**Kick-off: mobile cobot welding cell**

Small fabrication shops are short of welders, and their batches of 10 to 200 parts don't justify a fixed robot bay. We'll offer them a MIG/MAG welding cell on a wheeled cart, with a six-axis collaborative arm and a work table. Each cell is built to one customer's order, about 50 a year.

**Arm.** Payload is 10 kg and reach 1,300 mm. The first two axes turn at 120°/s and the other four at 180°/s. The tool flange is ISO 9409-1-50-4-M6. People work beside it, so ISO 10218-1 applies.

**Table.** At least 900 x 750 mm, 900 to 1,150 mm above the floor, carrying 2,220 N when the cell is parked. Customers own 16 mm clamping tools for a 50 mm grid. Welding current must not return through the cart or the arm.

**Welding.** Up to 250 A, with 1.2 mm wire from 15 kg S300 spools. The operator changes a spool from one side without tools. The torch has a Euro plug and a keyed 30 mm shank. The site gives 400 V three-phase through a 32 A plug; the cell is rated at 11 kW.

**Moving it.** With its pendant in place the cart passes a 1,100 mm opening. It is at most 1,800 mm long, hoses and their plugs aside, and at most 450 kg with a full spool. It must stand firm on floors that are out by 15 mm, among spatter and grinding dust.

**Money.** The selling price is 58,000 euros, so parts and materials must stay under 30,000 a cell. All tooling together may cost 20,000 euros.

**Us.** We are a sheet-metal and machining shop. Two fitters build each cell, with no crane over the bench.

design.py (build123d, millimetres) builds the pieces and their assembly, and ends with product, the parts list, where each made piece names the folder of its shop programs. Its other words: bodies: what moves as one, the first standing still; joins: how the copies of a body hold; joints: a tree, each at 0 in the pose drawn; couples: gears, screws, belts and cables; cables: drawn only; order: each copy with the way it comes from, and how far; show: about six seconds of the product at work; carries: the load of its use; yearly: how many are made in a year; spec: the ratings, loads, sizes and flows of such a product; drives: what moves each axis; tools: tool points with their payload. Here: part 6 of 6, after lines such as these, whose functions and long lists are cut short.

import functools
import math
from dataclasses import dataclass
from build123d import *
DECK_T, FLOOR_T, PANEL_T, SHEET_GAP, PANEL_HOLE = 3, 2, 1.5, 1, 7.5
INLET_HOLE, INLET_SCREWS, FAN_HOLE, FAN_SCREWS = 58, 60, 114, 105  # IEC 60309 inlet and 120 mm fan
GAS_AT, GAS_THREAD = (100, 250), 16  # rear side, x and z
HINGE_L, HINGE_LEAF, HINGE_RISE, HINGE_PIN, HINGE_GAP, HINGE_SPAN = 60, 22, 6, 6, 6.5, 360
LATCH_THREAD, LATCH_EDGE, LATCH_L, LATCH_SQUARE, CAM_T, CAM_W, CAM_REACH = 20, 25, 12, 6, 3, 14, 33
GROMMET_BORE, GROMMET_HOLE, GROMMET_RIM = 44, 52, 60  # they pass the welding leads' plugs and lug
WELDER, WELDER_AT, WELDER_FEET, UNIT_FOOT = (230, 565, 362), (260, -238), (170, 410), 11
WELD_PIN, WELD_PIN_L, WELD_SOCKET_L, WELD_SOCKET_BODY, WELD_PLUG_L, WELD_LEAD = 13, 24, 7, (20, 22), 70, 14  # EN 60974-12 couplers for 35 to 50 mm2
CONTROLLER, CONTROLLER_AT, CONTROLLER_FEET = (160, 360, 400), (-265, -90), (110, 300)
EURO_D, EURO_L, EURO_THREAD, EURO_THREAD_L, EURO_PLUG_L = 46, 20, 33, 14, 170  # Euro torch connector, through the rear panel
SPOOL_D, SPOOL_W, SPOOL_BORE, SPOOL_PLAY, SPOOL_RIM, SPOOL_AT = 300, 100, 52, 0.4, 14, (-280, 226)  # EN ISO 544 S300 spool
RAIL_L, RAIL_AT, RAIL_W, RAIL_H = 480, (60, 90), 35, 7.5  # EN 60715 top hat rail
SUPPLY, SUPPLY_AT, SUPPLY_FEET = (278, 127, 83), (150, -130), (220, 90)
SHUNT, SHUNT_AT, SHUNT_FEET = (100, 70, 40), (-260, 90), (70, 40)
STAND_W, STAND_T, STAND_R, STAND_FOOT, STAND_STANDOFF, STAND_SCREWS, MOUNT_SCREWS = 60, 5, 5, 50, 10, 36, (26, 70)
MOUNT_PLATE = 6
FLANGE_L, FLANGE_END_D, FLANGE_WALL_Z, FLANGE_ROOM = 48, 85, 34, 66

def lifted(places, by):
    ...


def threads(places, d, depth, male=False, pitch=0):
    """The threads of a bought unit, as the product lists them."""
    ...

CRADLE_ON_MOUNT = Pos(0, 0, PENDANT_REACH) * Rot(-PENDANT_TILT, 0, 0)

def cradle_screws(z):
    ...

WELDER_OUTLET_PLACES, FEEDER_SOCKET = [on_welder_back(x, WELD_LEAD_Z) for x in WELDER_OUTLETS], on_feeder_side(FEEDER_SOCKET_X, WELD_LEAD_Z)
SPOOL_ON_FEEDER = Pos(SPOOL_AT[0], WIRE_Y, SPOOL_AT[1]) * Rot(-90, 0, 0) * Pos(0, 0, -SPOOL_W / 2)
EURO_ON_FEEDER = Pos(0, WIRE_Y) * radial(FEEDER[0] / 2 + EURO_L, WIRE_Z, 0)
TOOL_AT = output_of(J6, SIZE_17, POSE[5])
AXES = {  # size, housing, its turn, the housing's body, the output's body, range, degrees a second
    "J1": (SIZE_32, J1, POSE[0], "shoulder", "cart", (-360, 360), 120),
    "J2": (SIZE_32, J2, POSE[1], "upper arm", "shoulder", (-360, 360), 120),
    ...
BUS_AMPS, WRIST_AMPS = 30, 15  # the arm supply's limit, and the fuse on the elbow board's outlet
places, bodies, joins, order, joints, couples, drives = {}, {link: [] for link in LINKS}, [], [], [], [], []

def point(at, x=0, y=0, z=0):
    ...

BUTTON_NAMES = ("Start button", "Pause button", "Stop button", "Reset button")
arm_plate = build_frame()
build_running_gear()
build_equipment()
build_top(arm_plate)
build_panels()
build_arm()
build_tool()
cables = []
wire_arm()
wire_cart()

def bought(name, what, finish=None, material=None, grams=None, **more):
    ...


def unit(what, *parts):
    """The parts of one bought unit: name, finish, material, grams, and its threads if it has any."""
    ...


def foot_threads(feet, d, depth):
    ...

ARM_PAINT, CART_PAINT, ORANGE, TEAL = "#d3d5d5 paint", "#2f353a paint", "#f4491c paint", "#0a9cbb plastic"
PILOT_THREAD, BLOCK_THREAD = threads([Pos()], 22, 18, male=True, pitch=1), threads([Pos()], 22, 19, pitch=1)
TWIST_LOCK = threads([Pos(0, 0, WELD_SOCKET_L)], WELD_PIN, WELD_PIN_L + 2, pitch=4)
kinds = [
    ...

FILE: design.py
    unit("four-roll wire feeder 42 V 80 W with gas valve, Euro socket and spool hub", ("Feeder lid", "#34363a plastic", "PC", 85), ("Feeder socket", "brass", "brass", 55, TWIST_LOCK + threads([Pos()], *WELD_SOCKET_BODY, male=True, pitch=1.5)),
         ("Wire feeder", "#34363a paint", "steel", 8360, threads([FEEDER_SOCKET], *WELD_SOCKET_BODY, pitch=1.5) +
          threads(lifted([EURO_ON_FEEDER], EURO_THREAD_L), EURO_THREAD, EURO_THREAD_L, male=True, pitch=2) + threads([SPOOL_ON_FEEDER * Pos(0, 0, SPOOL_W + 18)], 40, 18 - 2 * SPOOL_PLAY, male=True, pitch=3))),
    bought("Welding plug", "twist-lock welding cable plug 35-50, EN 60974-12, 300 A, in a rubber boot", "black rubber", "brass", 130, threads=threads([Pos()], WELD_PIN, WELD_PIN_L, male=True, pitch=4)),
    bought("Torch plug", "Euro torch plug with ring nut M33x2 and bend protector", "black plastic", "PA6", 260, threads=threads([Rot(180, 0, 0)], EURO_THREAD, EURO_THREAD_L + 1, pitch=2)),
    unit(f"weld-on leaf hinge {HINGE_L}, steel", ("Hinge pin leaf", CART_PAINT, "steel", 80), ("Hinge door leaf", CART_PAINT, "steel", 34)),

    unit(f"quarter-turn latch M{LATCH_THREAD} with key-locking wing knob", ("Latch body", "black paint", "zinc", 32, threads([Pos()], LATCH_THREAD, LATCH_L, male=True, pitch=1.5)),
         ("Latch knob", "black paint", "zinc", 36, threads([Pos(0, 0, -LATCH_L - CAM_T) * Rot(180, 0, 0)], 4, CAM_T + 7))),
    bought("Latch cam", f"cranked cam for a quarter-turn, {LATCH_SQUARE} square", "zinc steel", "steel", 22),
    bought("Wire spool", "welding wire spool S300, 1.2 mm, 15 kg", "copper", "steel", 15000), bought("Spool nut", "spool hub nut M40x3", "black plastic", "PA6", 45, threads=threads([Pos(0, 0, 16)], 40, 16, pitch=3)),
    bought("Controller", "robot controller 24 V 60 W, CAN and safe inputs", "#c9cbcc paint", "steel", 9000, threads=foot_threads(CONTROLLER_FEET, 6, UNIT_FOOT + 2)),
    bought("Arm supply", f"power supply 230 V to 48 V, 1500 W, constant-current limit set to {BUS_AMPS} A", "aluminium", "aluminium", 3000, threads=foot_threads(SUPPLY_FEET, 4, 8)),
    bought("Braking shunt", "shunt regulator 48 V 200 W", "black paint", "aluminium", 350, threads=foot_threads(SHUNT_FEET, 4, 8)),
    bought("DIN rail", f"top hat rail EN 60715 35 x 7.5, {RAIL_L} long", "zinc steel", "steel", 160),
    *(bought(name, f"{what}, with rail clip", colour, "PA6", grams) for name, what, colour, grams in (
        ("Earth terminal", "earth terminal block 12 x 6 mm2", "green plastic", 70),
        ("Welder breaker", "circuit breaker 3P 400 V 25 A", "white plastic", 340), ("Control breaker", "circuit breaker 2P 230 V 10 A with 30 mA residual trip", "white plastic", 230),
        ("Control supply", "power supply 230 V to 24 V, 120 W", "aluminium", 600), ("Arm fuses", "two fuse terminals 48 V DC 2 A", "grey plastic", 40), ("Contactor", "contactor 48 V DC 40 A, coil 24 V", "grey plastic", 480),
        ("Safety relay", "configurable safety relay 24 V, two-channel inputs for three stops, mode switch and enabling switch, six contacts and two mode outputs", "yellow plastic", 300), ("Terminal strip", "terminal blocks 12 x 4 mm2", "grey plastic", 150))),
    bought("Earth lug", "ring cable lug M4, 6 mm2", "copper", "copper", 3), bought("Return lug", "cable lug M8, 35 mm2", "copper", "copper", 30),
    unit("rotary isolator 3P+N 400 V 32 A, red and yellow, 22 mm mounting", ("Isolator plate", "#e0b52c plastic", "PA6", 45, PILOT_THREAD), ("Isolator knob", "#a3161c plastic", "PA6", 25)),
    bought("Isolator body", "isolator switch block 3P+N 400 V 32 A", "black plastic", "PA6", 140, threads=BLOCK_THREAD),
    *(bought(name, f"push button head 22 mm, {colour}", f"{colour} plastic", "PA6", 18, threads=PILOT_THREAD) for name, colour in zip(BUTTON_NAMES, ("green", "red", "red", "blue"))),
    bought("Emergency stop", "emergency stop mushroom head 22 mm, latching", "red plastic", "PA6", 40, threads=PILOT_THREAD),
    bought("Brake release", "key switch head 22 mm, spring return", "chrome", "zinc", 45, threads=PILOT_THREAD),
    bought("Mode switch", "key selector head 22 mm, two maintained positions, key free in both", "chrome", "zinc", 45, threads=PILOT_THREAD),
    bought("Contact block", "two-channel contact block 48 V 3 A with ring nut", "black plastic", "PA6", 30, threads=BLOCK_THREAD), bought("Legend plate", "legend plate for 22 mm devices", "#d9d9d4 plastic", "ABS", 2),
    bought("Mains inlet", "appliance inlet IEC 60309 400 V 32 A, 5 pins", "red plastic", "PA6", 210, threads=foot_threads((INLET_SCREWS, INLET_SCREWS), 4, 8)),
    bought("Fan", "fan 120, 24 V 4 W", "black plastic", "PBT-GF30", 160),
    unit("louvred filter grille 120 with flame-retardant mat, IP54", ("Fan filter", "black plastic", "ABS V0", 90, foot_threads((FAN_SCREWS, FAN_SCREWS), 4, 10)), ("Filter mat", "#d9d9d4 felt", "felt", 3)),
    bought("Gas coupling", "bulkhead gas coupling M16x1.5", "brass", "brass", 90, threads=threads([Pos()], GAS_THREAD, 24, male=True, pitch=1.5)),
    *(bought(name, f"slit rubber grommet {GROMMET_BORE}/{GROMMET_HOLE} for {t} mm sheet", "black rubber", "rubber EPDM", 5) for name, t in (("Panel grommet", PANEL_T), ("Deck grommet", DECK_T))),
    unit("teach pendant 10 inch, 24 V 15 W, with emergency stop and three-position enabling switch", ("Tablet", "#3a3a3c plastic", "ABS", 650), ("Pendant stop", "red plastic", "PA6", 12),
         ("Enabling switch", "yellow plastic", "PA6", 3)),
    # The mount's ball, which its knob clamps, is drawn as set, in one piece
    bought("Pendant mount", "ball mount with clamping knob", "black paint", "aluminium", 190, threads=threads([Pos(i * MOUNT_SCREWS[0] / 2, 0) * Rot(180, 0, 0) for i in (-1, 1)], 5, 8)
           + threads([CRADLE_ON_MOUNT * Rot(0, 0, -90) * p for p in cradle_screws(0)], 4, MOUNT_PLATE))]

WELD_PROGRAM = (  # J1 to J6, seconds, arc on: down to the table, a straight seam across it, and back
    ((-25, 5, 26, 13.5, 7, -7), 1.2, False), ((-26, 4.5, 44, 41, 7, -29.5), 0.6, False), ((-41, 6.5, 48.5, 43, 11.5, -30), 0.8, True), ((-56.5, 5.5, 49.5, 45.5, 16, -28.5), 0.8, True),
    ((-70, 0.5, 47, 47.5, 19, -25), 0.8, True), ((-70, 0.5, 28, 25, 19, -10), 0.5, False), ((0, 0, 0, 0, 0, 0), 1.2, False))

product = {
    "name": "Mobile cobot welding cell",
    "yearly": 50,
    "pieces": {name: told for kind in kinds for name, told in kind.items()},
    "bodies": bodies,
    "joins": joins,
    "joints": joints,
    "couples": couples,
    "drives": drives,
    "tools": [{"on": "Tool flange-1", "at": point(TOOL_AT, z=FLANGE_L), "payload_kg": 10}],
    "cables": cables,
    "order": order,
    "carries": [{"on": ["Table-1"], "newtons": 2220}],  # with the feet down; the casters carry the empty cell
    "show": [{"move": dict(zip(AXES, angles)), "seconds": seconds, "steady": welding} for angles, seconds, welding in WELD_PROGRAM]
    + [{"move": {"isolator": 90}, "seconds": 0.4}],
    "spec": {"grams": 345000, "volts": 400, "watts": 11000, "mates": [["Tool flange-1", "PCD 50"]],
             "loads": [{"on": "Tool flange-1", "newtons": 100, "way": [0, 0, -1]}]},
}
